Agricultural research stations and small growers' groups raise transplanted crops on ridges. Seedling weeds close to the stems escape the hoe, and pulling them by hand takes more labour than they have. They need a battery-driven laser weeding robot that follows a row, finds the weeds and burns their growing points without spraying or stirring the soil.

An operator walks nearby and must be able to stop it at the machine and from a distance. The robot must know its position and heading even at a standstill. It works in dust, thrown mud and showers, and is looked after in a plain farm workshop with hand tools. It travels between fields on a small trailer.

The maker is a small sheet-metal and machining shop. It has no press tools or moulds, and two people fit and wire each machine by hand.

| Need | Target or limit |
|---|---|
| Volume | 30 a year |
| Length, width, height | at most 1,850, 950, 1,400 mm |
| Mass | at most 370 kg |
| Furrows (given) | centres 700 mm apart, 160 mm wide, ridge 150 mm high |
| Free passage for the crop, from furrow bottom | 200 mm wide, 320 mm high |
| Treated band, centred on the row | at least 380 mm wide |
| Burn spot on the ridge | at most 3 mm |
| Direct beam | stays within the machine's plan outline |
| Transfer speed | at least 0.75 m/s |
| Turning room on the headland | circle of 2.2 m |
| Slope | climb 20%, hold 20% without power |
| Supply | 51.2 V, shared with existing chargers |
| Average power at work | 1,500 W |
| Work per charge; recharge | 3 h; at most 10 h |

# The design

**What the ridge dictates**

The wheels run 700 mm apart and the crop passes between them, so the middle of the machine must stay open below. I plan on 330 kg, or 3,240 N: 810 N a wheel on level ground. A stiff frame on rough soil can rest on two diagonal wheels, which then carry 1,620 N each.

A turn on the spot loads the drives most. With 600 mm wheelbase, sideways friction of 0.5 and rolling resistance of 0.1, each wheel needs (0.5 × 300/350 + 0.1) × 810 N × 0.254 m = 109 Nm. On two diagonal wheels it is 217 Nm. Climbing 20% takes (635 + 324) N × 0.254 m / 4 = 61 Nm.

**Choices that shape the machine**

| Question | Chosen | Rejected, and why |
|---|---|---|
| Steering | four driven wheels, skidding | Steered wheels: at 30 degrees a 508 x 142 tyre reaches in to 161 mm from the middle, through the chassis rail at 250 |
| Wheel drive | small motor with 60:1 reducer | Direct hub motor: scaled by diameter² × length from a 100 x 22 motor of 2.4 Nm, one of 250 x 60 gives about 41 Nm |
| Place of the beams | overhanging nose, mirrors 695 mm above the ridge | Under the floor: 250 mm of throw, with leaves close to the glass |
| Heads | two, 210 mm apart | One in the middle: its ray to a weed 60 mm from the row passes 47 mm from the stem at 150 mm height, through the leaves. From a head at 105 mm it passes at 70 |
| Battery | lithium iron phosphate, 46 kg | Lead-acid: 4.5 kWh at 35 Wh/kg is 129 kg, which takes the robot past 370 kg |

**Steering light onto a seedling**

Each 100 W laser feeds a 50 µm fibre. A 10 mm beam from a fibre of NA 0.2 implies a 25 mm collimator, so an 800 mm lens gives 0.05 × 800/25 = 1.6 mm, and about 2 mm with the change of path length over the field.

Two galvanometers per head turn the beam across and down. Mirror and rotor have about 1 × 10⁻⁶ kg m². A 5 degree step in 5 ms needs 0.014 Nm; the motor gives 0.06 rated and 0.3 peak.

The mirrors can swing further than is safe, so a fixed black mask limits each beam. Its outer edge leaves 15 mm for the beam's centre, 92.5 mm below the mirror: 9 degrees. The two fields together cover about 430 mm. At the rear limit the ray passes ahead of the front apron and inboard of the tyres.

Scanners and cameras share one 12 mm aluminium plate on rubber mounts, so they move together. A blower holds the nose under pressure. Its free flow of 100 m³/h through 8,640 mm² of mask and sight holes would be 3.2 m/s outward, against dust; back pressure lowers it.

**Getting 240 Nm through a 124 mm drive**

Motor, reducer and brake lie in line with the wheel, inside a 124 mm housing.

| Link | Gives |
|---|---|
| Motor and reducer, rated | 2.4 Nm × 60 × 0.9 = 130 Nm |
| Peak, limited by the servo drive to 4.4 Nm | 240 Nm |
| Reducer | 140 Nm rated, 260 peak |
| Brake on the motor shaft | 2 Nm × 60 = 120 Nm |
| Axle neck, 23.4 mm | 95 MPa in shear at 240 Nm |

Two angular contact bearings stand back to back with load centres 72 mm apart, and the tyre's middle lies between them. A side force of 810 N at the tyre gives 206 Nm, or 2.9 kN per bearing; with a wheel load of 1,620 N the outer one takes up to 4.1 kN. The drive hangs in a fork open at the bottom, so it drops out whole with its cables.

**Frame and balance**

Two 40 x 40 x 3 rails with cross members carry the drives. An upper frame of 30 x 30 x 2.5 tube is bolted on with eight M10 screws. Its booms carry the nose, taken as 30 kg: at 190 mm from the posts, with 3 g of shock, is 84 Nm per boom, or 36 MPa. Battery and chiller sit at the rear, and their 24 kg m balances the nose's 23.

**Made without press tools or moulds**

| Pieces | Material | Process and what it asks |
|---|---|---|
| Rails, cross members, posts, booms | mild steel S235 | sawn box tube, jig-drilled, welded |
| Drive plates, gussets, sills | S235 | laser cut |
| Shell, nose, rear housing, skirts, guards, doors | steel DC01, 1.5 and 2 mm | laser cut, folded; inside radius of one thickness |
| Hinge arms | steel S355 | laser cut, bush seat reamed |
| Deck, laser shelf | aluminium 5052 | laser cut, tapped; the deck also spreads the servo drives' heat |
| Drive housings | aluminium 6061 | turned, bearing seats in one chucking |
| Optical plate, scanner blocks, clamps | 6061 | milled |
| Axles | steel 42CrMo4 | turned, spline hobbed, journals ground |
| Motor shafts, bearing spacers | steel C45 | turned, ground |
| Galvanometer sleeves | phenolic laminate | turned |
| Gaskets, filter mats | EPDM, foam | cut from sheet |

Weldments scatter by a millimetre or two, so most body screws are M5 in 9 mm holes under captive 15 mm washers, and sponge fills the seams. Motors, reducers, bearings, lasers, galvanometers, cameras, chiller, battery, wheels and switchgear are bought.

**Power, stopping and leads**

The battery feeds an 80 A breaker and two contactors, one for the drives and one for the lasers. Four stop buttons, two door switches and a radio stop act on one safety relay, which drops both contactors; the brakes then close. Two buttons are on the tail and one on each flank of the nose: without the left one, an operator beside the nose there would have to reach over it, or go back 1.4 m to the tail. A 24 V socket releases them for towing.

No cable crosses a moving joint: stators, brakes and encoders are fixed to the body, and the door switches sit on a shelf facing magnets in the doors. The main power leads are 16 mm². Four 8 mm hoses join chiller and laser cold plates. Two antennas 410 mm apart give heading at a standstill.

**Building it, and reaching it again**

1. Weld the frames; build the drives on a bench and bolt them on.
2. Fit deck, servo drives and battery tray, then close the drives.
3. Add upper frame, guards, bulkhead and shelves.
4. Fit the nose floor and the optical plate, which is built on a clean bench.
5. Lower the shell and slide it against its seal; add nose, battery and tail.
6. Fit the wheels.

The battery slides out through a rear hatch. Two side doors on gas springs open to the fuses.

**Check against the brief**

| Target | Verdict |
|---|---|
| Volume | suited to 30 a year: no press tools or moulds for our own pieces |
| Size | met: 1,650 x 860 x 1,248 mm |
| Mass | not shown: 330 of 370 kg is planned; the pieces' weights are to be added up, and the robot weighed |
| Furrow and ridge | met on firm ground: tyres 142 mm wide at 700; drive flanges 172 mm up, 22 above the ridge. Sinking in soft furrows is to be tested |
| Crop passage | met: 240 mm between the drives' screw heads, 360 mm high |
| Treated band | met: about 430 mm |
| Spot | about 2 mm; to be tested at the field's corners |
| Direct beam | not shown: a ray from the beam's inner side past the mask's edge reaches 105 − 5 + 845 × 25/92.5 = 328 of 335 mm at the furrow bottom, and 1 mm of play in the rubber mounts adds 8. The masks' outer and front edges must come in by that play |
| Transfer speed | met: 33 rpm, 0.89 m/s |
| Turning room | met: 1.97 m over the nose corners |
| Slope | met in torque: 61 of 130 Nm to climb, 40 of 120 to hold (122 and 81 on two diagonal wheels); stability to be tested |
| Supply | met in voltage, 51.2 V; the buyer must still tell us the existing chargers' plug |
| Average power | to be tested: lasers, chiller and converter at full load take 28 A, 1,434 W, before driving and the person sensors still to be added. The open brakes take 44 W more, which leaves 22, so the lasers' duty must be limited |
| Work per charge | to be tested with the power: at 1,500 W, 5.12 kWh gives 3.4 h |
| Recharge | met if the charger gives 12 A: 100 Ah then takes 8.3 h |
| Finding and burning weeds | not shown: three cameras are fitted; recognition and burn time are to be tested |

Weak spots, of which the second must be cured:

- Without suspension a wheel can lift, and a turn then draws on peak torque: 217 of 240 Nm, at an assumed friction. How long the motor bears that is to be worked out.
- Protection of people nearby is missed: there is no bumper or person sensor, so the operator must carry the radio stop. Safety-rated person sensors on all sides must stop wheels and lasers before anyone reaches tyres or beams. Their type and places, the depth of their fields for a stop from 0.89 m/s, and their supply and inputs to the safety relay have to be worked out; false stops from crop leaves, dust, mud and rain are to be tested. Laser light scattered off the ridge also escapes under the nose: how far it harms eyes must be calculated, and shields or goggles chosen to suit.
- Sealing and summer cooling are still to be tested. The lasers shed 14 A × 51.2 V − 200 W = 517 W; the chiller's maker must confirm that it carries this off.

That cure and the masks' smaller openings are not drawn yet in the model that follows, and I won't release it for building until they are.

design.py (build123d, millimetres) builds the pieces and their assembly, and ends with product, the parts list, where each made piece names the folder of its shop programs. Its other words: bodies: what moves as one, the first standing still; joins: how the copies of a body hold; joints: a tree, each at 0 in the pose drawn; stops: copies that meet at the end of a range; loops: pins that close a linkage; couples: gears, screws, belts and cables; rolls: how it runs on the floor; order: each copy with the way it comes from, and how far; show: about six seconds of the product at work; along: threaded on before the wire is fixed; yearly: how many are made in a year; spec: the ratings, loads, sizes and flows of such a product; drives: what moves each axis; tools: tool points with their payload; harnesses: wires and cables with their ends, holds and runs, cut to length. Part 1 of 4:

FILE: design.py
"""Laser weeding robot: four driven wheels, skid steering, two scanning heads in the overhanging nose.

X points to the rear, Y to the robot's right, Z up; the origin is on the ground between the wheels.
Body panels and frame members are drawn from that datum, as on a car body.
"""
from contextlib import contextmanager
from math import acos, asin, atan2, cos, degrees, hypot, pi, radians, sin, tan

from build123d import *


SIDES = (-1, 1)  # left, right
PITCH = {3: 0.5, 4: 0.7, 5: 0.8, 6: 1, 8: 1.25, 10: 1.5}
CLEAR = {3: 3.4, 4: 4.5, 5: 5.5, 6: 6.6, 8: 9, 10: 11}
CLINCH_HOLES = {4: 5.4, 5: 6.4, 6: 8.7}  # self-clinching nuts
CLINCH_HOLE = CLINCH_HOLES[5]
RIVET_HOLE, RIVET_THREAD = {5: 7, 6: 9}, {5: (-3, -9), 6: (-3.5, -11)}  # rivet nuts, for every thread in a tube's wall
STANDOFF_D = 4.2  # self-clinching standoff M3
PANEL_HOLE, BODY_HOLE = 6.6, 9  # M5 with room for the scatter of a bend, and of a whole weldment


def grid(xs, ys):
    return [(x, y) for x in xs for y in ys]


def both(size):
    return (-size, size)


def polar(radius, angle):
    return (radius * cos(radians(angle)), radius * sin(radians(angle)))


def circle_of(diameter, count, start=0):
    return [polar(diameter / 2, start + 360 * k / count) for k in range(count)]


def around(centres, pattern):
    return [(x + u, y + v) for x, y in centres for u, v in pattern]


def tie_row(y, *xs):
    return [(x, y, 0) for x in xs]


# Wheels
WHEELBASE, TRACK = 600, 700
TYRE_D, TYRE_W = 508, 142
AXLE_X, AXLE_Z = both(WHEELBASE / 2), TYRE_D / 2
RIM_D, BEAD_D, RIM_W, BEAD_W = 330, 304, 124, 102  # rim 12 x 4.00B
SPOKES, SPOKE_W, TREAD_BLOCKS = 24, 7, 60
WHEEL_OFFSET, WHEEL_PILOT, NUT_SEAT, CAP_SEAT = 28, 56, 38, 54
WHEEL_STUDS = circle_of(100, 4, 45)  # PCD 100, M12 x 1.5

# Body
SKIN, PANEL = 1.5, 2  # sheet thicknesses; every inside bend radius is one thickness
HALF_W, LIP = 335, 30
X_TIP, X_NOSE, X_FRONT, X_SEAM, X_TAIL = -952, -927, -622, 68, 672
Z_SKIRT, Z_WAIST, Z_REAR_WAIST, Z_REAR_ROOF, Z_SHOULDER, Z_ROOF = 395, 570, 579, 995, 1046, 1084
ROOF_HALF = HALF_W - (Z_ROOF - Z_SHOULDER) / tan(radians(30))
TIP_HALF = 140
TAIL_LEAN, SKIRT_LEAN = 8, 5
ARCH_X, ARCH_R, SEAM = 288, 290, 1
TAPE_W, TAPE_T, TAPE_SET, TAPE_INSET = 20, 5, 3.5, 2  # sponge in the seams, free and as its screws squeeze it
X_BULKHEAD, X_STEP = X_FRONT + PANEL, X_SEAM + SEAM - TAPE_SET  # their rear faces
LIP_Y = HALF_W - 17  # line of the body screws
RIB_W, UPSTAND = 42, 30
SEAM_SCREWS = grid(both(LIP_Y), [800]) + grid((-220, 0, 220), [Z_ROOF - HALF_W + LIP_Y])
REAR_SEAM_SCREWS = grid((-280, 0, 280), [Z_REAR_ROOF + UPSTAND / 2])
GUARD_R, GUARD_ANGLE, GUARD_SCREW_X = 296, 39, ((-490, -80), (170, 540))
INLET_ROWS, INLET_D, INLET_PITCH = ((14, 480), (13, 491), (12, 502)), 10, 24  # holes and height of each row
BAFFLE_HALF, BAFFLE_GAP, BAFFLE_Z, INLET_MAT_T, INLET_MAT_EAR = 175, 10, (474, 520), 12, 15
VENT_X, VENT_Z, VENT_R = (105, 497), (660, 894), 24
MAT_T, MAT_SET, MAT_SPACER_D, GRILLE_LAP = 4, 3, 7, 24
HOOD_X, HOOD_HALF, Z_HOOD = (-910, -642), 257, 690
PAD_LENGTH, PAD_REACH, PAD_Z, PAD_BORE, PAD_SINK = 90, 70, (365, 400), 11, 12
HATCH_HALF, HATCH_TOP, HEM = 212, -38, (Z_SKIRT - Z_REAR_WAIST) / cos(radians(SKIRT_LEAN))  # down the rear apron from the waist
HATCH_SCREWS = grid(both(HATCH_HALF + 11), (-55, -150))

# Doors
DOOR_X, DOOR_Z, DOOR_W, DOOR_H = -285, 786, 566, 416
DOOR_PROUD, DOOR_LAP = 8, 20
LATCH_X, LATCH_Z = 38, -162  # spindle, from the door's middle
LATCH_SCREWS = [(-76, 0), (-24, 0)]
HINGE_X, HINGE_IN, HINGE_UP, HINGE_T = 210, 15, 28, 4
NECK_R, ARM_W, RIB_END, EYE_R = 54, 18, (6, -400), 11
SHOULDER, SHOULDER_HOLE, BUSH_D, BUSH_FLANGE, HINGE_FLOAT = (8, 12), 6.1, 10, 1, 1.5  # shoulder screws ISO 7379
STAY_TOP, STAY_FOOT, STAY_TUBE, STAY_ROD = (-8, -95), (-12, -410), 240, 220  # gas springs, from the door's pivot
CAM_T, CAM_REACH, CAM_RAMP, CAM_WASHER_T = 3, 38, (28, 4), 1.2
HINGE_Z, HINGE_GAP = DOOR_Z + DOOR_H / 2 + HINGE_UP, HINGE_T / 2 + BUSH_FLANGE + HINGE_FLOAT

# Roof
ANTENNAS = grid([-268], both(205))
ANTENNA_D, BASE_D, BASE_H, POST_D, POST_H = 170, 100, 14, 18, 84
ANTENNA_THREAD, ANTENNA_PITCH = 15.875, 2.309  # 5/8-11 UNC
POST_ENDS = ((10, PITCH[10], 7.8, (-3, 0)), (ANTENNA_THREAD, ANTENNA_PITCH, 12.6, (POST_H + 4, POST_H)))  # thread, pitch, relief
BASE_SCREWS = circle_of(44, 3)
RECEIVER, RECEIVER_SIZE = (-277, 0), (146, 120, 54)
RECEIVER_SCREWS = grid(both(58), both(45))
PUCK, PUCK_D = (-490, 40), 80
SPONGE_T, SPONGE_SET = 3, 1.8  # closed-cell EPDM under receiver and puck, free and squeezed; it follows the thin roof round their holes
PUCK_LEAD, PUCK_LEAD_HOLE = (20, 0), 13  # the radio stop's lead goes down through the roof

ANTENNA_JACK, RECEIVER_JACKS = -23, grid((-35, 0, 35), [26])

# Chassis
RAIL, RAIL_WALL, RAIL_Y, RAIL_X, Z_CHASSIS = 40, 3, 230, (-600, 640), 400
Z_RAIL = Z_CHASSIS - RAIL / 2
GUSSET_X = [axle + offset for axle in AXLE_X for offset in both(85)]
BATTERY_BOLT_X = (126, 586)
CROSS_X = sorted([-530, 0, *BATTERY_BOLT_X, *GUSSET_X])
CROSS_SCREW_Y = both(190)
PLATE_T, PLATE_TOE, PLATE_HALF, GUSSET_T = 10, (90, -45), 115, 5
PLATE_Y = RAIL_Y + RAIL / 2 + PLATE_T
PAD_SCREWS = grid((-32, 0, 32), [Z_RAIL - 7])
TOW_Y, TOW_T, TOW_R, TOW_REACH = both(160), 8, 22, 24
Z_TOW = Z_RAIL - 12  # a shackle's eye goes between the lug and the floor above it
CRUSH_D, CRUSH_WALL, WELD_CHAMFER = 16, 2.5, 2
SILL_T, SILL_X, SILL_BOLT_X = 6, (X_BULKHEAD + 1, 684), (-480, -120, 170, 530)

# Upper frame
TUBE, TUBE_WALL, TUBE_R, VENT_HOLE, ACCESS_HOLE = 30, 2.5, 4, 4.5, 17
FRAME_HALF, WAIST_HALF, FOOT_HALF = RAIL_Y + TUBE / 2, HALF_W - 5, HALF_W - LIP - 4
GUARD_W = WAIST_HALF - FRAME_HALF - SKIN
Z_SILL, Z_SHELF, Z_REAR_SHELF, Z_BOOM = Z_CHASSIS + SILL_T, Z_WAIST - PANEL, Z_REAR_WAIST - PANEL, 760
Z_FLOOR, Z_STAYS = Z_BOOM - PANEL, (478, 550)
Z_NOSE, Z_NOSE_RIB = Z_FLOOR - SKIN, Z_BOOM + 2.5
WAIST_X = (X_BULKHEAD + TUBE / 2, X_SEAM - TUBE, X_SEAM + TUBE, 615)
POST_X = (WAIST_X[0] + TUBE, X_SEAM)
BOOM_X = (-915, X_SEAM + TUBE / 2)
MAIN_SCREWS, REAR_SCREWS = grid(WAIST_X[:2], both(LIP_Y)), grid(WAIST_X[2:], both(LIP_Y))
BULKHEAD_FEET, BRACE_SCREW_Y = grid(WAIST_X[:1], both(150)), (-180, 0, 180)
SERVICE_FEET = [(WAIST_X[3], y) for _, y in BULKHEAD_FEET]
NOSE_SCREWS = grid((-890, -660), both(LIP_Y))
HOOD_SCREWS, FLOOR_SCREWS = grid((-870, -690), both(RAIL_Y)), grid([-780], both(RAIL_Y))
GROMMET_HOLE, RISER_HOLE = 24, 30  # with the slit grommet out, the plugs pass

# Wheel drive; Z runs outboard from the drive plate's outer face
RATIO, GLAND_ANGLE = 60, 30
DRIVE_D, DRIVE_BORE, DRIVE_FLANGE_D, DRIVE_FLANGE_T = 124, 100, 164, 10
Z_LID, Z_BRAKE, Z_SHIELD, Z_MOTOR, Z_GEAR, Z_BELL, Z_HUB = -132, -86, -80, -28, (-15, 34), 44, 105
Z_WHEEL = TRACK / 2 + WHEEL_OFFSET - PLATE_Y
AXLE_BEARING, AXLE_BEARING_Z = (30, 62, 16), (47, 81)  # 7206 B, back to back: their load centres lie 72 apart
MOTOR_BEARING, MOTOR_BEARING_Z = (15, 32, 9), (Z_SHIELD - 3, Z_MOTOR)  # 6002
SHAFT_SEAL, SEALING_WASHER_T, PRELOAD_H = (40, 55, 7), 1, 1
SEAT_FIT, MOTOR_SEAT_FIT, JOURNAL_FIT = 0.02, 0.01, 0.01  # hub bores N7, the motor's M7, the floating one G7; journals ground k5
STACK_Z, STATOR_BORE, ROTOR_BORE, STATOR_RING = (-58, -36), 60, 30, (66, 78)
AXLE_NECK_D, AXLE_FLANGE_D, AXLE_FLANGE_T, STUD_HOLE, MOTOR_END_D = 23.4, 128, 10, 12.5, 12
SPLINE, SPLINE_D, SPLINE_Z = (1, 26, 25), (23.5, 28), (4, 24)  # module, teeth, flank angle; root, tip
MOTOR_KEY, MOTOR_KEY_Z = (4, 4, 12, 2.5), (-96, -8.5)
AXLE_THREAD_Z, AXLE_RELIEF = (35, 46), (27.6, 49)  # M30 x 1.5
LOCKNUT_D, LOCKNUT_BODY, LOCKNUT_H = 44, 7, 10.7  # GUK 30; its nylon ring lies in the collar behind the body
CIRCLIP_D, CIRCLIP_GROOVE = 65, 2.15  # DIN 472, 62 x 2
GLAND_FACE, TIE_BORE, DRIVER_HOLE, MAGNET_SEAT = 8, 9, 12, (6.1, 1)
BRAKE_H, ENCODER_GAP, ENCODER_SIZE, BOARD_T, BOARD_CORNER = 26, 5, (36, 44), 1.6, 3
Z_ENCODER = Z_BRAKE - BRAKE_H - ENCODER_GAP
Z_SHAFT_END = Z_ENCODER + 4
POWER_GLAND, SIGNAL_GLAND = (16, 25, 6), (12, 22, 5)  # thread, height, cable
POWER_GLAND_Z, SIGNAL_GLAND_Z, GLAND_SEAT = -63, -120, 60.5
O_RING_Z, O_RING_ROOT, O_RING_GROOVE = (Z_SHIELD + 2.75, Z_MOTOR + 6), 96.8, 2.5
LID_T, GASKET_T, GASKET_SET, TIE_SINK = 3, 1, 0.8, 6
FLANGE_PCD = 146
FLANGE_BOLTS, GEAR_SCREWS = circle_of(FLANGE_PCD, 6, GLAND_ANGLE), circle_of(88, 8, 22.5)
TIE_SCREWS, LID_SCREWS = circle_of(112, 4, 60), circle_of(112, 8, 30)
BRAKE_SCREWS, ENCODER_SCREWS = circle_of(68, 3, 60), circle_of(33, 2, 90)

# Optics; a head's origin is on the optical plate, where its beam leaves
MOUNT_D, MOUNT_H, MOUNT_STUD = 25, 15, 12
OPTICS_X, OPTICS_T = (-915, -645), 12
OPTICS_MOUNTS = grid((-895, -665), both(RAIL_Y))
Z_OPTICS = Z_BOOM + TUBE + MOUNT_H + OPTICS_T
HEADS = grid([-790], both(105))
CAMERAS = [(-690, -60), (-790, 0), (-690, 150)]  # aiming, detection, aiming
BEAM_H, MIRROR_GAP, MIRROR_SWING, GALVO_BACK = 28, 24, 12.5, 28
# Each head fires from 4 degrees forward to 14 back, and from 9 outboard to 15 inboard: together 230 long and 430 wide on the ridge.
# Its mask stops the 10 mm beam over the rest of the swing, so that no ray leaves the nose's outline or meets apron or tyres.
MIRROR_ZERO = {"along": 47.5, "across": 45}
MASK_T, MASK_X, MASK_HALF, MASK_SCREWS = 4, (-60, 79), 66, grid([10], both(60))
APERTURE_X, APERTURE_Y, SWING_X, SWING_HALF, SIGHT_HOLE = (-14, 35), (-30, 20), (-50, 76), 52, 40  # Y points outboard
GALVO_D, GALVO_BARREL, GALVO_LENGTH, GALVO_LEAD = 30.48, 64.1, 81.5, (23, 0, -73)  # dynAXIS L
GALVO_HOLE, MIRROR, DOWEL = 32, (22, 40, 3), 4
BLOCK_X, BLOCK_Y, BLOCK_H = both(48), (-58, 48), 56
CAVITY_X, CAVITY_Y, CAVITY_H = both(33), (-44, 28), 46
BLOCK_SCREWS, BLOCK_DOWELS = grid(both(40), (-50, 40)), grid(both(25), [-52])
CLAMP_T, CLAMP_EAR, CLAMP_SCREW_X, CLAMP_SLIT, SLEEVE_D = 16, 10, 30, 1.5, 34
CLAMP_SCREWS = grid([-20], both(14))
COLLIMATOR_THREAD, COLLIMATOR_LENGTH = 20, 66  # M20 x 1
WINDOW_D, WINDOW_T, WINDOW_SEAT, BEAM_HOLE, RETAINER_T = 101.6, 3, 4.6, 86, 4
WINDOW_BORE, BLOCK_HOLE = WINDOW_D + 0.6, 6
RETAINER_SCREWS = circle_of(118, 4)
CAMERA_SIZE, CAMERA_Z, LENS_HOLE = 29, (14, 56), 34
BRACKET, BRACKET_T, BRACKET_W = (30, 50), 4, 40
BRACKET_SCREWS, CAMERA_SCREWS = grid(both(12), [-33]), grid(both(10), [38])
LAMPS = [(-886, 0, 90), (-662, 0, 90), (-776, -195, 0), (-776, 195, 0)]  # x, y, heading
LAMP_LENGTHS, LAMP_W, LAMP_H, LAMP_SCREW, LAMP_LEAD = (400, 190), 24, 20, 80, 0
BLOWER, BLOWER_SIZE, BLOWER_T = (235, 980), 80, 32
BLOWER_SCREWS = grid(both(35.75), both(35.75))
FIBRE_WAYS = [(y - MIRROR_GAP, Z_OPTICS + BEAM_H) for _, y in HEADS]
SCANNER_WAYS = [way for _, y in HEADS for way in ((y - MIRROR_GAP, 940), (y + 18, 925))]
CAMERA_WAYS = [(y, 980) for _, y in CAMERAS]
LAMP_WAY, TRIGGER_WAY, STOP_WAY, WARNING_WAY = (-185, 782), (-15, 900), (190, 870), (240, 870)
BULKHEAD_WAYS, SIGNAL_WAYS = [*SCANNER_WAYS, *CAMERA_WAYS, LAMP_WAY], [TRIGGER_WAY, STOP_WAY, WARNING_WAY]


def along_lamps(*distances):
    return [spot for x, y, heading in LAMPS for spot in around([(x, y)], [polar(d, heading) for d in distances])]


# Equipment. A bought case is (length, width, height), with its screw holes in a foot plate
FOOT_T, STANDOFF_H, TERMINAL_H, BAR_T, LUG_T = 4, 12, 50, 2, 1.5
DECK_T, DECK_X, DECK_HALF, TIE_MOUNT_HOLE, TIE_MOUNT_H = 5, (SILL_X[0], 113), 207, 6.5, 5
Z_DECK = Z_CHASSIS + DECK_T
DECK_SCREWS = grid((CROSS_X[0], GUSSET_X[1], 0), CROSS_SCREW_Y)
MOTOR_WAYS, FEEDBACK_WAYS = grid((-138, 80), both(180)), grid((-160, 55), both(135))
SERVOS, SERVO_SIZE, SERVO_FEET = grid((-280, -65), both(146)), (110, 70, 36), grid(both(61), [0])
BATTERY, BATTERY_SIZE = (sum(BATTERY_BOLT_X) / 2, 0), (434, 400, 133)  # slides out through the hatch in the rear apron
BATTERY_FEET = grid(both(BATTERY[0] - BATTERY_BOLT_X[0]), CROSS_SCREW_Y)
BATTERY_SOCKET = (232, 0, 48)
BUS_Y = -68
CONTACTOR_POLES, CONTACTOR_FEET = grid([0], both(14)), grid([0], both(35))
CONTACTORS = grid((-130, -200), [BUS_Y + 14])  # lasers, drives
FEED_HOLES = around(CONTACTORS, CONTACTOR_POLES[:1])
POWER_BOARD, POWER_SIZE = (-505, 0), (140, 240)  # its fuses stand ahead of the laser shelf, in sight of both doors
POWER_HOLES = grid(both(63), both(113)) + grid([-63], both(26)) + grid([63], (-68, 0, 56))
POWER_STUDS = {"J1": ("BAT", -92), "J2": ("BAT", BUS_Y), "J3": ("DRIVE", 0), "J4": ("LASER", 56), "J5": ("GND", 86)}  # bus, y
POWER_STUD_SPOTS, POWER_STUD_H = [(20, y) for _, y in POWER_STUDS.values()], 6
POWER_PINS, POWER_PIN_HOLE = grid((-4.435, 0, 4.435), (-4.435, 0, 4.435)), 1.85  # REDCUBE THR
POWER_OUTLETS = {net: (f"J{k + 6}", bus, 26 * k - 91, amps) for k, (net, bus, amps) in enumerate((  # socket, bus, y, amps
    ("CONVERTER48", "BAT", 6), ("CHILLER48", "BAT", 8), ("FL48", "DRIVE", 8), ("RL48", "DRIVE", 8),
    ("RR48", "DRIVE", 8), ("FR48", "DRIVE", 8), ("LASER48_L", "LASER", 7), ("LASER48_R", "LASER", 7)))}
LASER_SHELF_X, LASER_SHELF_SCREWS = (-470, -60), grid((-455, -160), both(RAIL_Y))
LASERS, LASER_SIZE, LASER_FEET = [(-260, y) for _, y in HEADS], (250, 150, 70), grid(both(138), both(68))
COLD_SIZE, COLD_LID_T, CHANNEL_W, CHANNEL_H, PORT_Y, PORT_Z = (296, 160, 18), 2, 12, 14, 45, 8
PORT_THREAD, PORT_PITCH = 9.728, 0.907  # G1/8
FITTING_H, LASER_OUTLET = 20, (-133, -MIRROR_GAP, 45)
CHILLER_PORTS = [(y + port, 50) for _, y in LASERS for port in both(PORT_Y)]
DOOR_SWITCHES, SWITCH_SIZE, SWITCH_FEET = grid([-120], both(286)), (36, 22, 64), grid(both(24), [0])
CHILLER_SHELF_X, CHILLER_SHELF_T, CHILLER_SHELF_SCREWS = (115, 540), 3, grid((150, 520), both(RAIL_Y))
CHILLER, CHILLER_SIZE, CHILLER_FEET = (330, 0), (350, 420, 300), grid(both(190), both(185))
Z_CHILLER, CONDENSER, CONDENSER_D = Z_REAR_SHELF + CHILLER_SHELF_T + MOUNT_H, (-20, 170), 220
DUCT_Y = (CHILLER_SIZE[1] / 2 + 6, HALF_W - 2 * SKIN - MAT_SET)
FILLER, FILLER_PORT = (-120, 120), 110
TOP_SHELF_X, TOP_SHELF_SCREWS = (-470, 80), grid((-455, -150), both(RAIL_Y))
Z_TOP_SHELF = Z_BOOM + TUBE + PANEL
RISERS = grid([35], (-105, -60, -15, 30, 90))
COMPUTER, COMPUTER_SIZE, COMPUTER_FEET = (-330, 0), (170, 190, 66), grid(both(92), both(80))
SCAN_DRIVERS, SCAN_DRIVER_SIZE, SCAN_DRIVER_FEET = grid([-370], both(160)), (120, 80, 36), grid(both(66), both(32))
CONVERTER, CONVERTER_SIZE, CONVERTER_FEET = (10, -185), (100, 80, 40), grid(both(56), [0])
RELAY, RELAY_SIZE, DIN_SCREWS = (20, 190), (67.5, 96, 105), grid(both(38), [0])
TOP_SHELF_NUTS = (around([COMPUTER], COMPUTER_FEET) + around(SCAN_DRIVERS, SCAN_DRIVER_FEET)
                  + around([CONVERTER], CONVERTER_FEET) + around([RELAY], DIN_SCREWS))
CONTROL_BOARD, CONTROL_SIZE = (-85, 0), (120, 150)
CONTROL_HOLES = grid(both(54), both(69)) + [(0, 40), (0, -40)]
ENCODER_NETS = ["+5V", "GND", "A", "B", "I", "HU", "HV", "HW"]
CONTROL_PLUGS = {  # edge of the board, place along it, nets from pin 1 on
    "J2": ("front", -20, ["PC24", "GND", "CANH", "CANL"]),
    **{ref: (edge, -31, [f"SCAN24_{side}", "GND", *(f"{line}{side}{sign}" for line in ("CLK", "SYNC", "X", "Y") for sign in "+-"), f"READY_{side}", "GND"])
       for ref, edge, side in (("J3", "left", "L"), ("J4", "right", "R"))},
    "J5": ("left", 5, ["LAMP24", "GND", "FLASH"] * 4),
    "J6": ("rear", -48, ["GATE_L", "GND", "ENABLE", "SAFE_B", "GATE_R", "GND", "ENABLE", "SAFE_B"]),
    "J7": ("rear", -18, ["CANH", "CANL", "GND", "SAFE_A", "SAFE_B", "RELEASE"]),
    "J8": ("rear", 24, ["AUX24", "KEYED", "SAFE_B", "GND", "AUX24", "RESET", "RELEASE", "GND", "SAFE_A", "ENABLE", "KEYED", "GND"]),
    "J9": ("right", 32, ["AUX24", "GND", "SAFE_A", "SAFE_B", "KEYED", "RESET"]),
    "J10": ("right", 2, ["AUX24", "FAN", "SAFE_B", "GND"]),
    "J11": ("front", -42, ["AUX24", "FLASH"] * 3),
}
SERVICE_HALF, SERVICE_H, SERVICE_SILL, SERVICE_LAP = 170, 240, 34, 24
SERVICE_TOE = 9  # its foot ends well behind the tube's round edge, which the battery lead passes
SERVICE_SCREWS = grid(both(SERVICE_HALF - 13), [125]) + grid(both(90), (SERVICE_SILL - 11, SERVICE_H - 13))
PANEL_DEVICES = {"Stop button": grid(both(115), [180]), "Emission lamp": [(-55, 180)], "Key switch": [(0, 180)], "Reset button": [(55, 180)],
                 "Charge inlet": [(-115, 90)], "Release socket": [(60, 100)]}
NOSE_DEVICES = {"Stop button": (-780, 950), "Emission lamp": (-700, 950)}  # on its right side; a second stop button faces the first on the left
ISOLATOR, ISOLATOR_POLES, ISOLATOR_SCREWS, ISOLATOR_NECK = (-45, 105), grid(both(20), [0]), grid([0], both(30)), 36
PANEL_BORE = 22.4  # IEC 60947-5-1, size D22

# Cable ties pass through pairs of slots, and through mounts on the closed deck: x, y and the cable's heading
TIES = {
    "Deck": {"Battery leads": tie_row(76, -340, -190, -40), "Main feed": [(-320, -86, 0), (0, BUS_Y, 0)], "Contactor feed": tie_row(BUS_Y, -340),
             "Servo bus": tie_row(-5, -340), "Laser bus": tie_row(50, -310), "Contactor coils": tie_row(20, -70, -370),
             "Rear left supply": tie_row(-100, -370, -265, -165), "Rear right supply": tie_row(100, -370, -265, -165)},
    "Laser shelf": {name: tie_row(y, -450, -330, -210, -90) for name, y in (("Converter feed", -11), ("Chiller feed", 11))},
    "Chiller shelf": {name: tie_row(y, 135, 265, 395, 525) for name, y in (("Main feed", BUS_Y), ("Battery leads", -12), ("Panel", 35), ("Stop buttons", 100))},
    "Electronics shelf": {**{name: tie_row(y, -190, -320, -455) for name, y in (("Lamps", -208), ("Trigger", -108), ("Nose stop", 108), ("Blower", 208))},
                          "Scanner command left": tie_row(-150, -200), "Scanner command right": tie_row(150, -200)},
    "Lamp hood": {"Lamps": [(-690, -170, 0), (-700, -5, 90), (-835, 28, 0)]},
}
TIE_MOUNTS = [(x, y) for row in TIES["Deck"].values() for x, y, _ in row]

# Sockets of the bought units, in their own coordinates: plug, mouth, way out, way along the pins
UP, DOWN, FORE, AFT, LEFT, RIGHT = (0, 0, 1), (0, 0, -1), (-1, 0, 0), (1, 0, 0), (0, -1, 0), (0, 1, 0)
PLUG_ROOM = {"JST XH": (2.5, 2.9, 6.3, 5.5), "JST PH": (2, 2.4, 5, 5), "pluggable 3.81": (3.81, 1.4, 11.6, 6.5),
             "XT30": (0, 10.8, 5.8, 6.5), "MR60": (0, 19.6, 8.6, 8.5), "SB50": (0, 36.1, 16.6, 15.5), "RJ45": (0, 11.9, 6.8, 13)}  # pitch, ends, width, depth


def on_top(size, plug, x, y):
    return plug, (x, y, size[2]), UP, RIGHT


def on_end(size, plug, end, y, z):
    return plug, (end * size[0] / 2, y, z), (end, 0, 0), RIGHT


SOCKETS = {
    "Servo drive": {"motor": on_top(SERVO_SIZE, "MR60 3", 22, 0), "feedback": on_top(SERVO_SIZE, "JST PH 10", 46, 0),
                    "supply": on_top(SERVO_SIZE, "XT30 2", -44, 0), "bus": on_top(SERVO_SIZE, "pluggable 3.81 6", -10, 0)},
    "Battery": {"main": ("SB50 2", BATTERY_SOCKET, UP, LEFT), "charge": ("XT30 2", (BATTERY_SOCKET[0], -45, BATTERY_SOCKET[2]), UP, RIGHT)},
    "Contactor": {"coil": ("JST XH 4", (18, 30, 30), RIGHT, AFT)},
    "Laser source": {"supply": on_end(LASER_SIZE, "XT30 2", -1, 40, 45), "gate": on_end(LASER_SIZE, "JST XH 4", 1, 0, 55)},
    "Door switch": {"contacts": on_top(SWITCH_SIZE, "JST XH 4", 0, 0)},
    "Chiller": {"supply": on_end(CHILLER_SIZE, "XT30 2", -1, 11, 50), "control": on_end(CHILLER_SIZE, "JST XH 4", -1, 30, 130)},
    "Computer": {**{f"camera {k}": on_top(COMPUTER_SIZE, "RJ45", -72, y) for k, y in enumerate((-50, 0, 50))},
                 "receiver": on_top(COMPUTER_SIZE, "JST XH 4", 72, 0), "supply": on_end(COMPUTER_SIZE, "JST XH 4", 1, 30, 20)},
    "Scanner driver": {"galvo 0": on_top(SCAN_DRIVER_SIZE, "JST XH 8", -48, -18), "galvo 1": on_top(SCAN_DRIVER_SIZE, "JST XH 8", -48, 18),
                       "command": on_end(SCAN_DRIVER_SIZE, "JST XH 12", 1, 0, 20)},
    "Converter": {"in": on_top(CONVERTER_SIZE, "XT30 2", 25, 10), "out": on_top(CONVERTER_SIZE, "XT30 2", -38, 20)},
    "Safety relay": {name: (f"pluggable 3.81 {pins}", (x, -RELAY_SIZE[1] / 2, z), LEFT, AFT)
                     for name, pins, x, z in (("control", 6, -18, 30), ("coils", 8, 14, 30), ("doors", 4, 11, 58), ("stops", 4, 11, 86), ("nose", 4, -18, 86))},
    "Camera": {"data": ("RJ45", (-6, 0, CAMERA_Z[1]), UP, RIGHT), "trigger": ("JST PH 2", (8, 0, CAMERA_Z[1]), UP, RIGHT)},
    **dict.fromkeys(("Long lamp", "Short lamp"), {"supply": ("JST XH 3", (LAMP_LEAD, 0, 0), UP, AFT)}),
    "Stop button": {"contacts": ("JST XH 4", (0, 0, -40), DOWN, AFT)},
    **dict.fromkeys(("Key switch", "Reset button", "Emission lamp", "Release socket"), {"contacts": ("JST XH 2", (0, 0, -40), DOWN, AFT)}),
    "Charge inlet": {"contacts": ("XT30 2", (0, 0, -40), DOWN, AFT)},
}


# ---------------------------------------------------------------- features that many pieces share
def across(x):
    """Sketch plane square to X: Y to the right, Z up; it extrudes toward +X."""
    return Plane.YZ.offset(x)


def beside(y):
    """Sketch plane square to Y: X to the right, Z up; it extrudes toward -Y."""
    return Plane.XZ.offset(-y)


def level(z):
    return Plane.XY.offset(z)


def outline(*points):
    """A face inside these corners, whichever way round they are given."""
    area = sum(a[0] * b[1] - b[0] * a[1] for a, b in zip(points, points[1:] + points[:1]))
    with BuildSketch() as face:
        Polygon(*(points if area > 0 else points[::-1]), align=None)
    return face.sketch


def span(us, vs, radius=0):
    """A rectangle between two pairs of limits."""
    with BuildSketch() as face:
        with Locations((sum(us) / 2, sum(vs) / 2)):
            Rectangle(abs(us[1] - us[0]), abs(vs[1] - vs[0]))
        if radius:
            fillet(face.vertices(), radius)
    return face.sketch


def discs(diameter, spots=((0, 0),)):
    with BuildSketch() as faces:
        with Locations(*spots):
            Circle(diameter / 2)
    return faces.sketch


def hexagon(flats):
    with BuildSketch() as face:
        RegularPolygon(flats / 2, 6, major_radius=False)
    return face.sketch


def folded(points, t):
    """Section of bent sheet: the metal lies left of the line through the points."""
    line = [Vector(p) for p in points]
    lefts = [Vector(a.Y - b.Y, b.X - a.X).normalized() for a, b in zip(line, line[1:])]
    back = [p + (a + b) * (t / (1 + a.dot(b))) for p, a, b in zip(line, lefts[:1] + lefts, lefts + lefts[-1:])]
    with BuildSketch() as section:
        Polygon(*line, *back[::-1], align=None)
        for k in range(1, len(line) - 1):
            inside, outside = (back[k], line[k]) if lefts[k - 1].cross(lefts[k]).Z > 0 else (line[k], back[k])
            fillet(section.vertices().sort_by_distance(inside)[0], t)
            fillet(section.vertices().sort_by_distance(outside)[0], 2 * t)
    return section.sketch


def pad(sketch, height, plane=Plane.XY, mode=Mode.ADD):
    """Extrudes a sketch from a plane, into the part that is being built."""
    extrude(plane * sketch, height, dir=plane.z_dir, mode=mode)


def pocket(sketch, depth, plane=Plane.XY):
    pad(sketch, depth, plane, Mode.SUBTRACT)


def holes(diameter, spots, depth, plane=Plane.XY):
    pocket(discs(diameter, spots), depth, plane)


def tapped(size, spots, depth, plane=Plane.XY):
    """Blind threads, drilled three pitches deeper."""
    holes(size, spots, depth, plane)
    holes(round(size - PITCH[size], 1), spots, depth + 3 * PITCH[size] * (1 if depth > 0 else -1), plane)


def flange(start, end, up, height, t):
    """Folds a wall up from a sheet that lies left of the outer corner line and ends up to three thicknesses short of it."""
    along = Vector(start) - Vector(end)
    plane = Plane(end, x_dir=Vector(up).cross(along), z_dir=along)
    pad(folded([(-3 * t, 0), (0, 0), (0, height)], t), along.length, plane)


def pan(xs, ys, height, t, plane=Plane.XY):
    """A sheet with four walls, relieved at the corners."""
    (x0, x1), (y0, y1), relief = xs, ys, 2.5 * t
    pad(span((x0 + relief, x1 - relief), (y0 + relief, y1 - relief)), t, plane)
    corners = [plane.from_local_coords(p) for p in ((x0, y0), (x1, y0), (x1, y1), (x0, y1))]
    for a, b in zip(corners, corners[1:] + corners[:1]):
        short = (b - a).normalized() * relief
        flange(a + short, b - short, plane.z_dir, height, t)


def turned(points, edge=0, plane=Plane.XZ, mode=Mode.ADD):
    """Revolves a section of (diameter, z) corners about Z; square outside corners get a chamfer."""
    with BuildSketch() as section:
        add(outline(*[(d / 2, z) for d, z in points]))
        face = section.face()
        filled = lambda v: sum(face.is_inside((v.X + u, v.Y + w)) for u, w in grid(both(0.02), both(0.03)))
        square = [b for a, b, c in zip(points[-1:] + points, points, points[1:] + points[:1])
                  if b[0] and (a[0] == b[0] and b[1] == c[1] or a[1] == b[1] and b[0] == c[0])]
        if edge:
            corners = [section.vertices().sort_by_distance((d / 2, z, 0))[0] for d, z in square]
            chamfer([v for v in corners if filled(v) == 1], edge)
    revolve(plane * section.sketch, Axis(plane.origin, plane.y_dir), mode=mode)


def steps(z, *lands):
    """Corners of a stepped shaft or bore that starts at z; each land is (diameter, the z at which it ends)."""
    starts = [z, *(end for _, end in lands)]
    return [corner for start, (d, end) in zip(starts, lands) for corner in ((d, start), (d, end))]


def shaft(z, *lands):
    return [(0, z), *steps(z, *lands), (0, lands[-1][1])]


def ring(bore, outside, z0, z1):
    return [(bore, z0), (outside, z0), (outside, z1), (bore, z1)]


# ---------------------------------------------------------------- skin
def leaning(angle):
    """The plane of the tail, which leans forward from the waist; its normal points out."""
    return Plane((X_TAIL, 0, Z_REAR_WAIST), x_dir=(0, 1, 0), z_dir=(cos(radians(angle)), 0, sin(radians(angle))))


def portal(z, inset=0):
    """The body's cross section above z, from its right foot over the roof to its left foot."""
    right = [(HALF_W - inset, z), (HALF_W - inset, Z_SHOULDER - inset * tan(radians(30))),
             (ROOF_HALF - inset * tan(radians(15)), Z_ROOF - inset)]
    return right + [(-y, z) for y, z in right[::-1]]


def with_lips(section):
    z = section[0][1]
    return folded([(HALF_W - LIP, z), *section, (LIP - HALF_W, z)], SKIN)


def nose_line(back=0, half=HALF_W):
    """The three facets in plan, from right to left."""
    x = X_TIP + (X_NOSE - X_TIP) * (half - TIP_HALF) / (HALF_W - TIP_HALF)
    return [(x + back, half), (X_TIP + back, TIP_HALF), (X_TIP + back, -TIP_HALF), (x + back, -half)]


def vent_corners(grow):
    (x0, x1), (z0, z1), slope = VENT_X, VENT_Z, tan(radians(TAIL_LEAN))
    return [(x0 - grow, z0 - grow), (x1 + grow * (1 + slope), z0 - grow),
            (x1 + grow - (z1 - z0 + grow) * slope, z1 + grow), (x0 - grow, z1 + grow)]


def vent_shape(grow=0, radius=VENT_R):
    with BuildSketch() as shape:
        add(outline(*vent_corners(grow)))
        fillet(shape.vertices(), radius)
    return shape.sketch


def doorway(grow=0):
    return span(both(DOOR_W / 2 - DOOR_LAP + grow), both(DOOR_H / 2 - DOOR_LAP + grow), 10 + grow)


def service_opening(grow=0):
    return span(both(SERVICE_HALF - SERVICE_LAP + grow), (SERVICE_SILL - grow, SERVICE_H - SERVICE_LAP + grow), 10 + grow)


def make_main_shell():
    with BuildPart() as shell:
        pad(with_lips(portal(Z_WAIST)), X_SEAM - X_BULKHEAD - SEAM, across(X_BULKHEAD + SEAM))
        pocket(Pos(DOOR_X, DOOR_Z) * doorway(), 2 * HALF_W, beside(HALF_W))
        holes(CLINCH_HOLE, MAIN_SCREWS, SKIN, level(Z_WAIST))
        roof = level(Z_ROOF - SKIN)
        holes(CLEAR[4], around(ANTENNAS, BASE_SCREWS) + around([RECEIVER], RECEIVER_SCREWS) + [PUCK], SKIN, roof)
        holes(24, [RECEIVER], SKIN, roof)
        holes(PUCK_LEAD_HOLE, around([PUCK], [PUCK_LEAD]), SKIN, roof)
    return shell.part


def make_shell_rib():
    """Stiffens the shell's rear end and closes the step down to the rear housing, under an eave."""
    face = across(X_STEP)
    with BuildPart() as rib:
        pad(outline(*portal(Z_WAIST + 2 * SKIN, SKIN)), -SKIN, face)
        pocket(span(both(HALF_W - RIB_W), (0, Z_REAR_ROOF - 20), 30), -SKIN, face)
        holes(CLINCH_HOLE, REAR_SEAM_SCREWS, -SKIN, face)
    return rib.part


def seam_rib(z, hole):
    """The flange of a seam, welded in behind a cover's edge."""
    with BuildPart() as rib:
        pad(outline(*portal(z, SKIN), *portal(z, LIP)[::-1]), PANEL)
        holes(hole, SEAM_SCREWS, PANEL)
    return rib.part


def make_front_rib():
    return seam_rib(Z_WAIST + 2 * SKIN, BODY_HOLE)


def make_nose_rib():
    return seam_rib(Z_NOSE_RIB, CLINCH_HOLE)


def make_rear_rib():
    """The rear housing's flange; it is screwed to the step from outside, above the roof."""
    with BuildPart() as rib:
        pad(span(both(HALF_W), (Z_REAR_WAIST, Z_REAR_ROOF + UPSTAND)), PANEL)
        pocket(span(both(HALF_W - LIP), (0, Z_REAR_ROOF - 10), 30), PANEL)
        holes(BODY_HOLE, REAR_SEAM_SCREWS, PANEL)
    return rib.part


def make_bulkhead():
    """The white front wall; above the nose floor it parts the optics from the cooling air."""
    x, wall = X_BULKHEAD - SKIN, across(X_BULKHEAD - SKIN)
    with BuildPart() as bulkhead:
        pad(outline(*portal(Z_WAIST)), SKIN, wall)
        pocket(span(both(FOOT_HALF + 3), (Z_WAIST, Z_WAIST + 3 * SKIN)), SKIN, wall)
        flange((x, -FOOT_HALF, Z_WAIST), (x, FOOT_HALF, Z_WAIST), (1, 0, 0), LIP, SKIN)
        holes(BODY_HOLE, BULKHEAD_FEET, SKIN, level(Z_WAIST))
        for y in both(RAIL_Y):
            pocket(Pos(y, Z_BOOM + TUBE / 2) * span(both(TUBE / 2 + 1), both(TUBE / 2 + 1), 3), SKIN, wall)
        holes(PANEL_HOLE, grid(BRACE_SCREW_Y, [Z_BOOM - TUBE / 2]), SKIN, wall)
        holes(BODY_HOLE, SEAM_SCREWS, SKIN, wall)
        holes(GROMMET_HOLE, FIBRE_WAYS + BULKHEAD_WAYS + SIGNAL_WAYS, SKIN, wall)
        holes(BLOWER_SIZE - 6, [BLOWER], SKIN, wall)
        holes(CLEAR[4], around([BLOWER], BLOWER_SCREWS), SKIN, wall)
    return bulkhead.part


def make_nose_cover():
    rear = X_BULKHEAD - SKIN - SEAM
    with BuildPart() as cover:
        pad(with_lips(portal(Z_NOSE)), rear - X_TIP, across(X_TIP))
        pad(outline(*nose_line(SKIN, HALF_W + 1), (rear, -HALF_W - 1), (rear, HALF_W + 1)), 2 * Z_ROOF, mode=Mode.INTERSECT)
        holes(BODY_HOLE, NOSE_SCREWS, SKIN, level(Z_NOSE))
        holes(PANEL_BORE, NOSE_DEVICES.values(), SKIN, beside(HALF_W))
        holes(PANEL_BORE, [NOSE_DEVICES["Stop button"]], -SKIN, beside(-HALF_W))
    return cover.part


def make_nose_face():
    with BuildPart() as face:
        pad(folded(nose_line(), SKIN), Z_ROOF - Z_NOSE, level(Z_NOSE))
        pad(outline(*portal(Z_NOSE)), 2 * (X_NOSE - X_TIP), across(X_TIP), Mode.INTERSECT)
    return face.part


def make_nose_floor():
    half, rear = HALF_W - 4, X_FRONT - 1
    with BuildPart() as floor:
        pad(outline(*nose_line(SKIN + 1, half), (rear, -half), (rear, half)), PANEL)
        pocket(span((HOOD_X[0] + 10, HOOD_X[1] - 10), both(RAIL_Y - 20), 8), PANEL)
        holes(CLEAR[5], HOOD_SCREWS + FLOOR_SCREWS, PANEL)
        holes(CLINCH_HOLE, NOSE_SCREWS, PANEL)
    return floor.part


def make_lamp_hood():
    """Beam shield round the lamps; the blower's air leaves through masks and sight holes at up to 3.2 m/s and keeps dust off the glass."""
    with BuildPart() as hood:
        pan(HOOD_X, both(HOOD_HALF), Z_FLOOR - Z_HOOD, SKIN, Plane((0, 0, 0), x_dir=(1, 0, 0), z_dir=(0, 0, -1)))
        for head in HEADS:
            pocket(Pos(head) * span(SWING_X, both(SWING_HALF), 2), -SKIN)
        holes(SIGHT_HOLE, CAMERAS, -SKIN)
        tie_slots("Lamp hood", -SKIN)
        holes(CLEAR[5], HOOD_SCREWS, -SKIN)
        holes(14, FLOOR_SCREWS, -SKIN)
        holes(CLEAR[4], along_lamps(*both(LAMP_SCREW)) + around(HEADS, MASK_SCREWS), -SKIN)
        holes(14, along_lamps(LAMP_LEAD), -SKIN)
    return hood.part


def make_rear_housing():
    section = [(HALF_W, Z_REAR_WAIST), (HALF_W, Z_REAR_ROOF), (-HALF_W, Z_REAR_ROOF), (-HALF_W, Z_REAR_WAIST)]
    with BuildPart() as housing:
        pad(with_lips(section), X_TAIL - X_SEAM, across(X_SEAM + SEAM + PANEL))
        split(bisect_by=leaning(TAIL_LEAN).offset(-SKIN), keep=Keep.BOTTOM)
        pocket(vent_shape(), 2 * HALF_W, beside(HALF_W))
        holes(4, vent_corners(GRILLE_LAP / 2), 2 * HALF_W, beside(HALF_W))
        holes(CLINCH_HOLE, REAR_SCREWS, SKIN, level(Z_REAR_WAIST))
        holes(FILLER_PORT, around([CHILLER], [FILLER]), -SKIN, level(Z_REAR_ROOF))
    return housing.part


def make_rear_wall():
    height = (Z_REAR_ROOF - Z_REAR_WAIST) / cos(radians(TAIL_LEAN))
    with BuildPart() as wall:
        pad(span(both(HALF_W), (SEAM, height)), -SKIN)
        pocket(service_opening(), -SKIN)
        holes(BODY_HOLE, SERVICE_SCREWS, -SKIN)
    return wall.part


def make_filter_mat():
    """Its rim is only tucked between skin and grille, with its corners against the spacers: it pulls out through the vent to be washed."""
    corners = vent_corners(GRILLE_LAP / 2)
    with BuildPart() as mat:
        pad(outline(*corners), MAT_T)
        holes(MAT_SPACER_D, corners, MAT_T)
    return mat.part


def make_filter_grille():
    with BuildPart() as grille:
        pad(vent_shape(GRILLE_LAP, 8), SKIN)
        with BuildSketch():
            add(vent_shape())
            with Locations((sum(VENT_X) / 2, sum(VENT_Z) / 2)):
                Rectangle(2 * HALF_W, 8, mode=Mode.SUBTRACT)
                with GridLocations(95, 0, 3, 1):
                    Rectangle(8, HALF_W, mode=Mode.SUBTRACT)
        extrude(amount=SKIN, mode=Mode.SUBTRACT)
        holes(CLEAR[4], vent_corners(GRILLE_LAP / 2), SKIN)
    return grille.part


def make_air_duct():
    """Keeps the chiller from breathing its own warm air."""
    with BuildPart() as duct:
        turned(ring(CONDENSER_D, CONDENSER_D + 2 * SKIN, 0, DUCT_Y[1] - DUCT_Y[0]))
    return duct.part


def sponge(shape, screws):
    with BuildPart() as tape:
        pad(shape, TAPE_T)
        holes(CLEAR[5], screws, TAPE_T)
    return tape.part


def make_seam_tape(z):
    return sponge(outline(*portal(z, TAPE_INSET), *portal(z, TAPE_INSET + TAPE_W)[::-1]), SEAM_SCREWS)


def make_rear_seam_tape():
    half, top = HALF_W - TAPE_INSET, Z_REAR_ROOF + UPSTAND
    return sponge(span(both(half), (Z_REAR_WAIST + 1, top)) - span(both(half - TAPE_W), (0, top - TAPE_W)), REAR_SEAM_SCREWS)


def make_panel_tape():
    return sponge(service_opening(TAPE_W + 1) - service_opening(1), SERVICE_SCREWS)


def make_hatch_tape():
    """Its lower run seals on the end of the battery tray."""
    half, top = HATCH_HALF + 1, HATCH_TOP + 1
    return sponge(span(both(half + TAPE_W), (HEM, top + TAPE_W)) - span(both(half), (HEM + TAPE_W, top)), HATCH_SCREWS)


def skirt_side(x0, x1, top, axle, screws):
    """A left skirt panel with its lip and wheel arch."""
    pad(folded([(LIP - HALF_W, top), (-HALF_W, top), (-HALF_W, Z_SKIRT)], PANEL), x1 - x0, across(x0))
    holes(2 * ARCH_R, [(axle, AXLE_Z)], -PANEL, beside(-HALF_W))
    holes(BODY_HOLE, screws, -PANEL, level(top))


def make_front_skirt_left():
    with BuildPart() as skirt:
        skirt_side(X_FRONT, X_SEAM, Z_WAIST, -ARCH_X, MAIN_SCREWS)
    return skirt.part


def make_front_skirt_right():
    return mirror(make_front_skirt_left(), Plane.XZ)


def make_rear_skirt_left():
    with BuildPart() as skirt:
        skirt_side(X_SEAM + SEAM, X_TAIL + LIP, Z_REAR_WAIST, ARCH_X, REAR_SCREWS)
        split(bisect_by=leaning(SKIRT_LEAN).offset(-PANEL), keep=Keep.BOTTOM)
    return skirt.part


def make_rear_skirt_right():
    return mirror(make_rear_skirt_left(), Plane.XZ)


def make_front_apron():
    with BuildPart() as apron:
        pad(span(both(HALF_W - PANEL), (Z_SKIRT, Z_WAIST - PANEL), PANEL), PANEL, across(X_FRONT))
        pocket(span(both(FOOT_HALF + 3), (Z_WAIST - 3 * PANEL, Z_WAIST)), PANEL, across(X_FRONT))
        flange((X_FRONT, FOOT_HALF, Z_WAIST), (X_FRONT, -FOOT_HALF, Z_WAIST), (1, 0, 0), LIP, PANEL)
        holes(BODY_HOLE, BULKHEAD_FEET, -PANEL, level(Z_WAIST))
    return apron.part


def make_rear_apron():
    with BuildPart() as apron:
        pad(span(both(HALF_W), (HEM, 0)), -PANEL)
        pocket(span(both(HATCH_HALF), (2 * HEM, HATCH_TOP), 6), -PANEL)
        holes(CLINCH_HOLE, HATCH_SCREWS, -PANEL)
    return apron.part


def make_battery_hatch():
    with BuildPart() as hatch:
        pad(span(both(HATCH_HALF + SERVICE_LAP), (HEM, HATCH_TOP + SERVICE_LAP), 3), PANEL)
        holes(PANEL_HOLE, HATCH_SCREWS, PANEL)
    return hatch.part


def guard_wall(xs, lean, top, bays, screws):
    """A left splash wall from the sill up to the waist rail whose top is given; its flanges roof the wheel arch between the waist tubes."""
    (x0, x1), below, wall = xs, top - TUBE - 1, beside(-FRAME_HALF)
    pad(outline((x0, Z_SILL), (x1, Z_SILL), (x1 - (below - Z_SILL) * tan(radians(lean)), below), (x0, below)), SKIN, wall)
    for start, end in bays:
        pad(folded([(-FRAME_HALF, below), (-FRAME_HALF, top - 2), (-WAIST_HALF - 2, top - 2)], SKIN), end - start - TUBE - 2, across(start + TUBE / 2 + 1))
    holes(PANEL_HOLE, grid(screws, [top - TUBE / 2]), SKIN, wall)


def make_front_guard_left():
    with BuildPart() as guard:
        guard_wall((SILL_X[0], X_SEAM - TUBE / 2 - 1), 0, Z_SHELF, [WAIST_X[:2]], GUARD_SCREW_X[0])
        for count, z in INLET_ROWS:  # cooling air for the servo drives
            with Locations(beside(-FRAME_HALF)), Locations((AXLE_X[0], z)), GridLocations(INLET_PITCH, 0, count, 1):
                Hole(INLET_D / 2)
    return guard.part


def make_front_guard_right():
    return mirror(make_front_guard_left(), Plane.XZ)


def make_rear_guard_left():
    with BuildPart() as guard:
        guard_wall((X_SEAM + TUBE / 2 + 1, SILL_X[1]), SKIRT_LEAN, Z_REAR_SHELF, [WAIST_X[2:], (WAIST_X[3], SILL_X[1])], GUARD_SCREW_X[1])
    return guard.part


def make_rear_guard_right():
    return mirror(make_rear_guard_left(), Plane.XZ)


def make_inlet_baffle():
    """A pocket for the mat behind a front guard's holes; spray runs back out through the lowest row."""
    foot, top = BAFFLE_Z
    with BuildPart() as baffle:
        pad(folded([(BAFFLE_GAP, top), (BAFFLE_GAP, foot + BAFFLE_GAP), (0, foot), (0, foot - 14)], SKIN), 2 * BAFFLE_HALF, across(-BAFFLE_HALF))
        for side in SIDES:
            corner = [(side * (BAFFLE_HALF + 3 * SKIN), BAFFLE_GAP + SKIN, z) for z in (foot + BAFFLE_GAP + 3 * SKIN, top)]
            flange(*corner[::side], LEFT, BAFFLE_GAP + 1, SKIN)
    return baffle.part


def make_inlet_mat():
    """Its ears lie between the baffle's end walls and the waist rail; it pulls out over the baffle to be washed."""
    foot, top = BAFFLE_Z
    with BuildPart() as mat:
        pad(span(both(BAFFLE_HALF + 2 * SKIN), (foot + BAFFLE_GAP, top)), INLET_MAT_T)
        pad(span(both(BAFFLE_HALF + INLET_MAT_EAR), (top, Z_SHELF - TUBE)), INLET_MAT_T)
    return mat.part


def make_guard_hood():
    with BuildPart() as hood:
        with BuildSketch():
            Circle(GUARD_R + SKIN)
            Circle(GUARD_R, mode=Mode.SUBTRACT)
            add(outline((0, 0), *(polar(2 * GUARD_R, 90 + a) for a in both(GUARD_ANGLE))), mode=Mode.INTERSECT)
        extrude(amount=GUARD_W)
    return hood.part


def make_jacking_pad():
    with BuildPart() as jack:
        pad(span((0, PAD_REACH), PAD_Z), PAD_LENGTH, across(-PAD_LENGTH / 2))
        holes(CLEAR[6], PAD_SCREWS, PAD_REACH, beside(PAD_REACH))
        holes(PAD_BORE, PAD_SCREWS, PAD_SINK, beside(PAD_REACH))
    return jack.part


# ---------------------------------------------------------------- doors; Z points out of the shell's side, Y up
def make_door():
    face = level(DOOR_PROUD)
    with BuildPart() as door:
        pan(both(DOOR_W / 2), both(DOOR_H / 2), DOOR_PROUD - 1, SKIN, Plane(face.origin, x_dir=(1, 0, 0), z_dir=(0, 0, -1)))
        holes(20.4, [(LATCH_X, LATCH_Z)], -SKIN, face)
        holes(CLEAR[4], around([(LATCH_X, LATCH_Z)], LATCH_SCREWS), -SKIN, face)
    return door.part


def make_door_seal():
    with BuildPart() as seal:  # 8 high and squeezed to 6.5; its hollow D section is drawn solid
        pad(doorway(13) - doorway(4), DOOR_PROUD, level(-SKIN / 2))
    return seal.part

def make_hinge_arm():
    """Gooseneck about its pivot, running on as the door's rib; X points out of the body, Y up."""
    door = HINGE_IN + DOOR_PROUD - SKIN
    with BuildPart() as arm:
        with BuildSketch():
            Circle(NECK_R + ARM_W)
            Circle(NECK_R, mode=Mode.SUBTRACT)
            add(span((-2 * NECK_R, door), (-2 * NECK_R, ARM_W / 2)), mode=Mode.INTERSECT)
            add(span((-NECK_R - 1, 0), both(ARM_W / 2)))
            add(outline((door, -NECK_R - 2), (door, RIB_END[1]), (door - RIB_END[0], RIB_END[1]), (door - ARM_W, -2 * NECK_R), (door - ARM_W, -NECK_R - 2)))
            add(discs(2 * EYE_R, [(0, 0), STAY_TOP]))
            add(Pos(STAY_TOP) * span((0, ARM_W), both(EYE_R)))
            Circle(BUSH_D / 2, mode=Mode.SUBTRACT)
            add(discs(SHOULDER_HOLE, [STAY_TOP]), mode=Mode.SUBTRACT)
        extrude(amount=HINGE_T / 2, both=True)
    return arm.part


def make_hinge_lug():
    """Carries a hinge's pin, and is a gusset from the doorway's edge up to the roof."""
    (x0, y0), shoulder, (x1, y1) = [(y + HINGE_IN - HALF_W, z - HINGE_Z) for y, z in portal(HINGE_Z - HINGE_UP - DOOR_LAP + 2, SKIN)[:3]]
    with BuildPart() as lug:
        with BuildSketch() as plate:
            add(outline((x0, y0), shoulder, (x1, y1), (x1 - 20, y1), (x1 - 20, y1 - 10), (-15, 10), (-15, -10), (x0 - 10, y0)))
            fillet(plate.vertices(), 3)
            Circle(SHOULDER_HOLE / 2, mode=Mode.SUBTRACT)
        extrude(amount=HINGE_T)
    return lug.part


def make_stay_bracket():
    """The foot of a gas spring, in the corner between the shell's side and its lip."""
    wall, lip, (x, y) = HINGE_IN - SKIN, Z_WAIST + SKIN - HINGE_Z, STAY_FOOT
    with BuildPart() as bracket:
        with BuildSketch():
            add(outline((wall, lip + 24), (wall, lip + 3), (wall - 3, lip), (x, lip), (x - EYE_R, y), (x + EYE_R, y)))
            with Locations(STAY_FOOT):
                Circle(EYE_R)
                Circle(SHOULDER_HOLE / 2, mode=Mode.SUBTRACT)
        extrude(amount=HINGE_T / 2, both=True)
    return bracket.part


def gas_spring_eye():
    pad(discs(16), 10, beside(5))
    holes(SHOULDER[0] + 0.1, [(0, 0)], 10, beside(5))


def make_gas_spring_tube():
    with BuildPart() as tube:
        turned(shaft(-STAY_TUBE, (15, -16), (8, -6)), 0.5)
        turned(shaft(-STAY_TUBE, (6.06, 10 - STAY_TUBE), (12.06, -20)), mode=Mode.SUBTRACT)
        gas_spring_eye()
    return tube.part


def make_gas_spring_rod():
    with BuildPart() as rod:
        turned(shaft(6, (6, STAY_ROD - 5), (12, STAY_ROD)))
        gas_spring_eye()
    return rod.part


def make_latch_plate():
    with BuildPart() as plate:
        pad(span((-88, 16), both(17), 4), 7)
        chamfer(plate.edges().group_by(Axis.Z)[-1], 1.5)
        pocket(span((-56, -14), both(10), 3), -1, level(7))  # bed of the folded handle
        pad(discs(18, [(-70, 0)]), 9)  # push button with key slot
        pocket(span((-71, -69), both(5)), -1.5, level(9))
        pad(discs(20), -DOOR_PROUD - SKIN + 0.1)
        holes(12.1, [(0, 0)], -30, level(10))
        holes(4, LATCH_SCREWS, 5.5)
    return plate.part


def make_latch_handle():
    back = -DOOR_PROUD - SKIN
    with BuildPart() as handle:
        turned(shaft(back, (12, 7.1), (22, 20)), 0.5)
        pad(span(both(4), both(4)), -CAM_T + 0.2, level(back))
        pad(span(both(10), both(4), 3), 66, Plane((0, 0, 14), x_dir=(1, 0, 0), z_dir=(0, -cos(radians(35)), sin(radians(35)))).rotated((0, 0, 14)))
        holes(5, [(0, 0)], 12, level(back - CAM_T))
    return handle.part


def make_latch_cam():
    """Its 8 degree ramp catches the door 3.5 off its seat, and draws it onto the seal."""
    run, rise = CAM_RAMP
    face = [(-10, 0), (-5, 0), (run - 5, -rise)]
    blade = outline(*face, *[(x, z + CAM_T) for x, z in face[::-1]])
    with BuildPart() as cam:
        pad(span(both(10), (-14, 10), 3), CAM_T)
        pad(blade, CAM_REACH - 10, beside(-10))
        extrude(beside(-CAM_REACH) * blade, 5, dir=(0, *polar(1, 200)))  # its tip is turned away, so that no edge scrapes the sill
        pocket(span(both(4.1), both(4.1)), CAM_T)
    return cam.part


# ---------------------------------------------------------------- roof
def make_antenna_base():
    with BuildPart() as base:
        turned([(10, 0), (BASE_D, 0), (BASE_D, 7), (60, BASE_H), (10, BASE_H)])
        chamfer(base.edges().group_by(Axis.Z)[0].sort_by(SortBy.LENGTH)[-1], 0.5)
        tapped(4, BASE_SCREWS, 8)
    return base.part


def round_gasket(diameter, t, screws, leads=()):
    with BuildPart() as gasket:
        pad(discs(diameter), t)
        holes(CLEAR[4], screws, t)
        if leads:
            holes(PUCK_LEAD_HOLE, leads, t)
    return gasket.part


def make_antenna_gasket():
    return round_gasket(BASE_D - 2, GASKET_T, BASE_SCREWS)


def make_puck_gasket():
    return round_gasket(PUCK_D - 2, SPONGE_T, [(0, 0)], [PUCK_LEAD])


def make_antenna_post():
    (foot, _, foot_relief, (z0, _)), (top, _, top_relief, (z1, _)) = POST_ENDS
    with BuildPart() as post:
        turned(shaft(z0 - 10, (foot, z0), (foot_relief, 0), (POST_D, POST_H), (top_relief, z1), (top, z1 + 17)))
        for end in (0, -1):
            chamfer(post.edges().group_by(Axis.Z)[end], 1.2)
    return post.part


def make_antenna():
    rim = ANTENNA_D / 2
    with BuildPart() as antenna:
        with BuildSketch(Plane.XZ):
            with BuildLine():
                Polyline((0, 65), (0, 0), (32, 0), (38, 16), (rim - 6, 31))
                ThreePointArc((rim - 6, 31), (rim, 37), (rim - 6, 43))
                Line((rim - 6, 43), (rim - 9, 44))
                RadiusArc((rim - 9, 44), (0, 65), -150)
            make_face()
        revolve(axis=Axis.Z)
        holes(ANTENNA_THREAD, [(0, 0)], 22)
        pad(discs(9, [(ANTENNA_JACK, 0)]), -6)
    return antenna.part


def make_receiver():
    length, width, height = RECEIVER_SIZE
    with BuildPart() as receiver:
        pad(span(both(length / 2), both(width / 2), 6), height)
        fillet(receiver.edges().group_by(Axis.Z)[-1], 3)
        pad(discs(9, RECEIVER_JACKS), -6, across(-length / 2))
        pad(discs(16), -10)  # M12 socket through the roof
        holes(4, RECEIVER_SCREWS, 8)
    return receiver.part


def make_receiver_gasket():
    with BuildPart() as gasket:
        pad(span(both(RECEIVER_SIZE[0] / 2), both(RECEIVER_SIZE[1] / 2), 6), SPONGE_T)
        holes(30, [(0, 0)], SPONGE_T)
        holes(CLEAR[4], RECEIVER_SCREWS, SPONGE_T)
    return gasket.part


def make_radio_antenna():
    with BuildPart() as puck:
        turned([(0, 0), (PUCK_D, 0), (PUCK_D - 6, 28), (0, 28)])
        fillet(puck.edges().group_by(Axis.Z)[-1], 9)
        holes(4, [(0, 0)], 9)
        pad(discs(PUCK_LEAD_HOLE - 1, [PUCK_LEAD]), -6)
    return puck.part
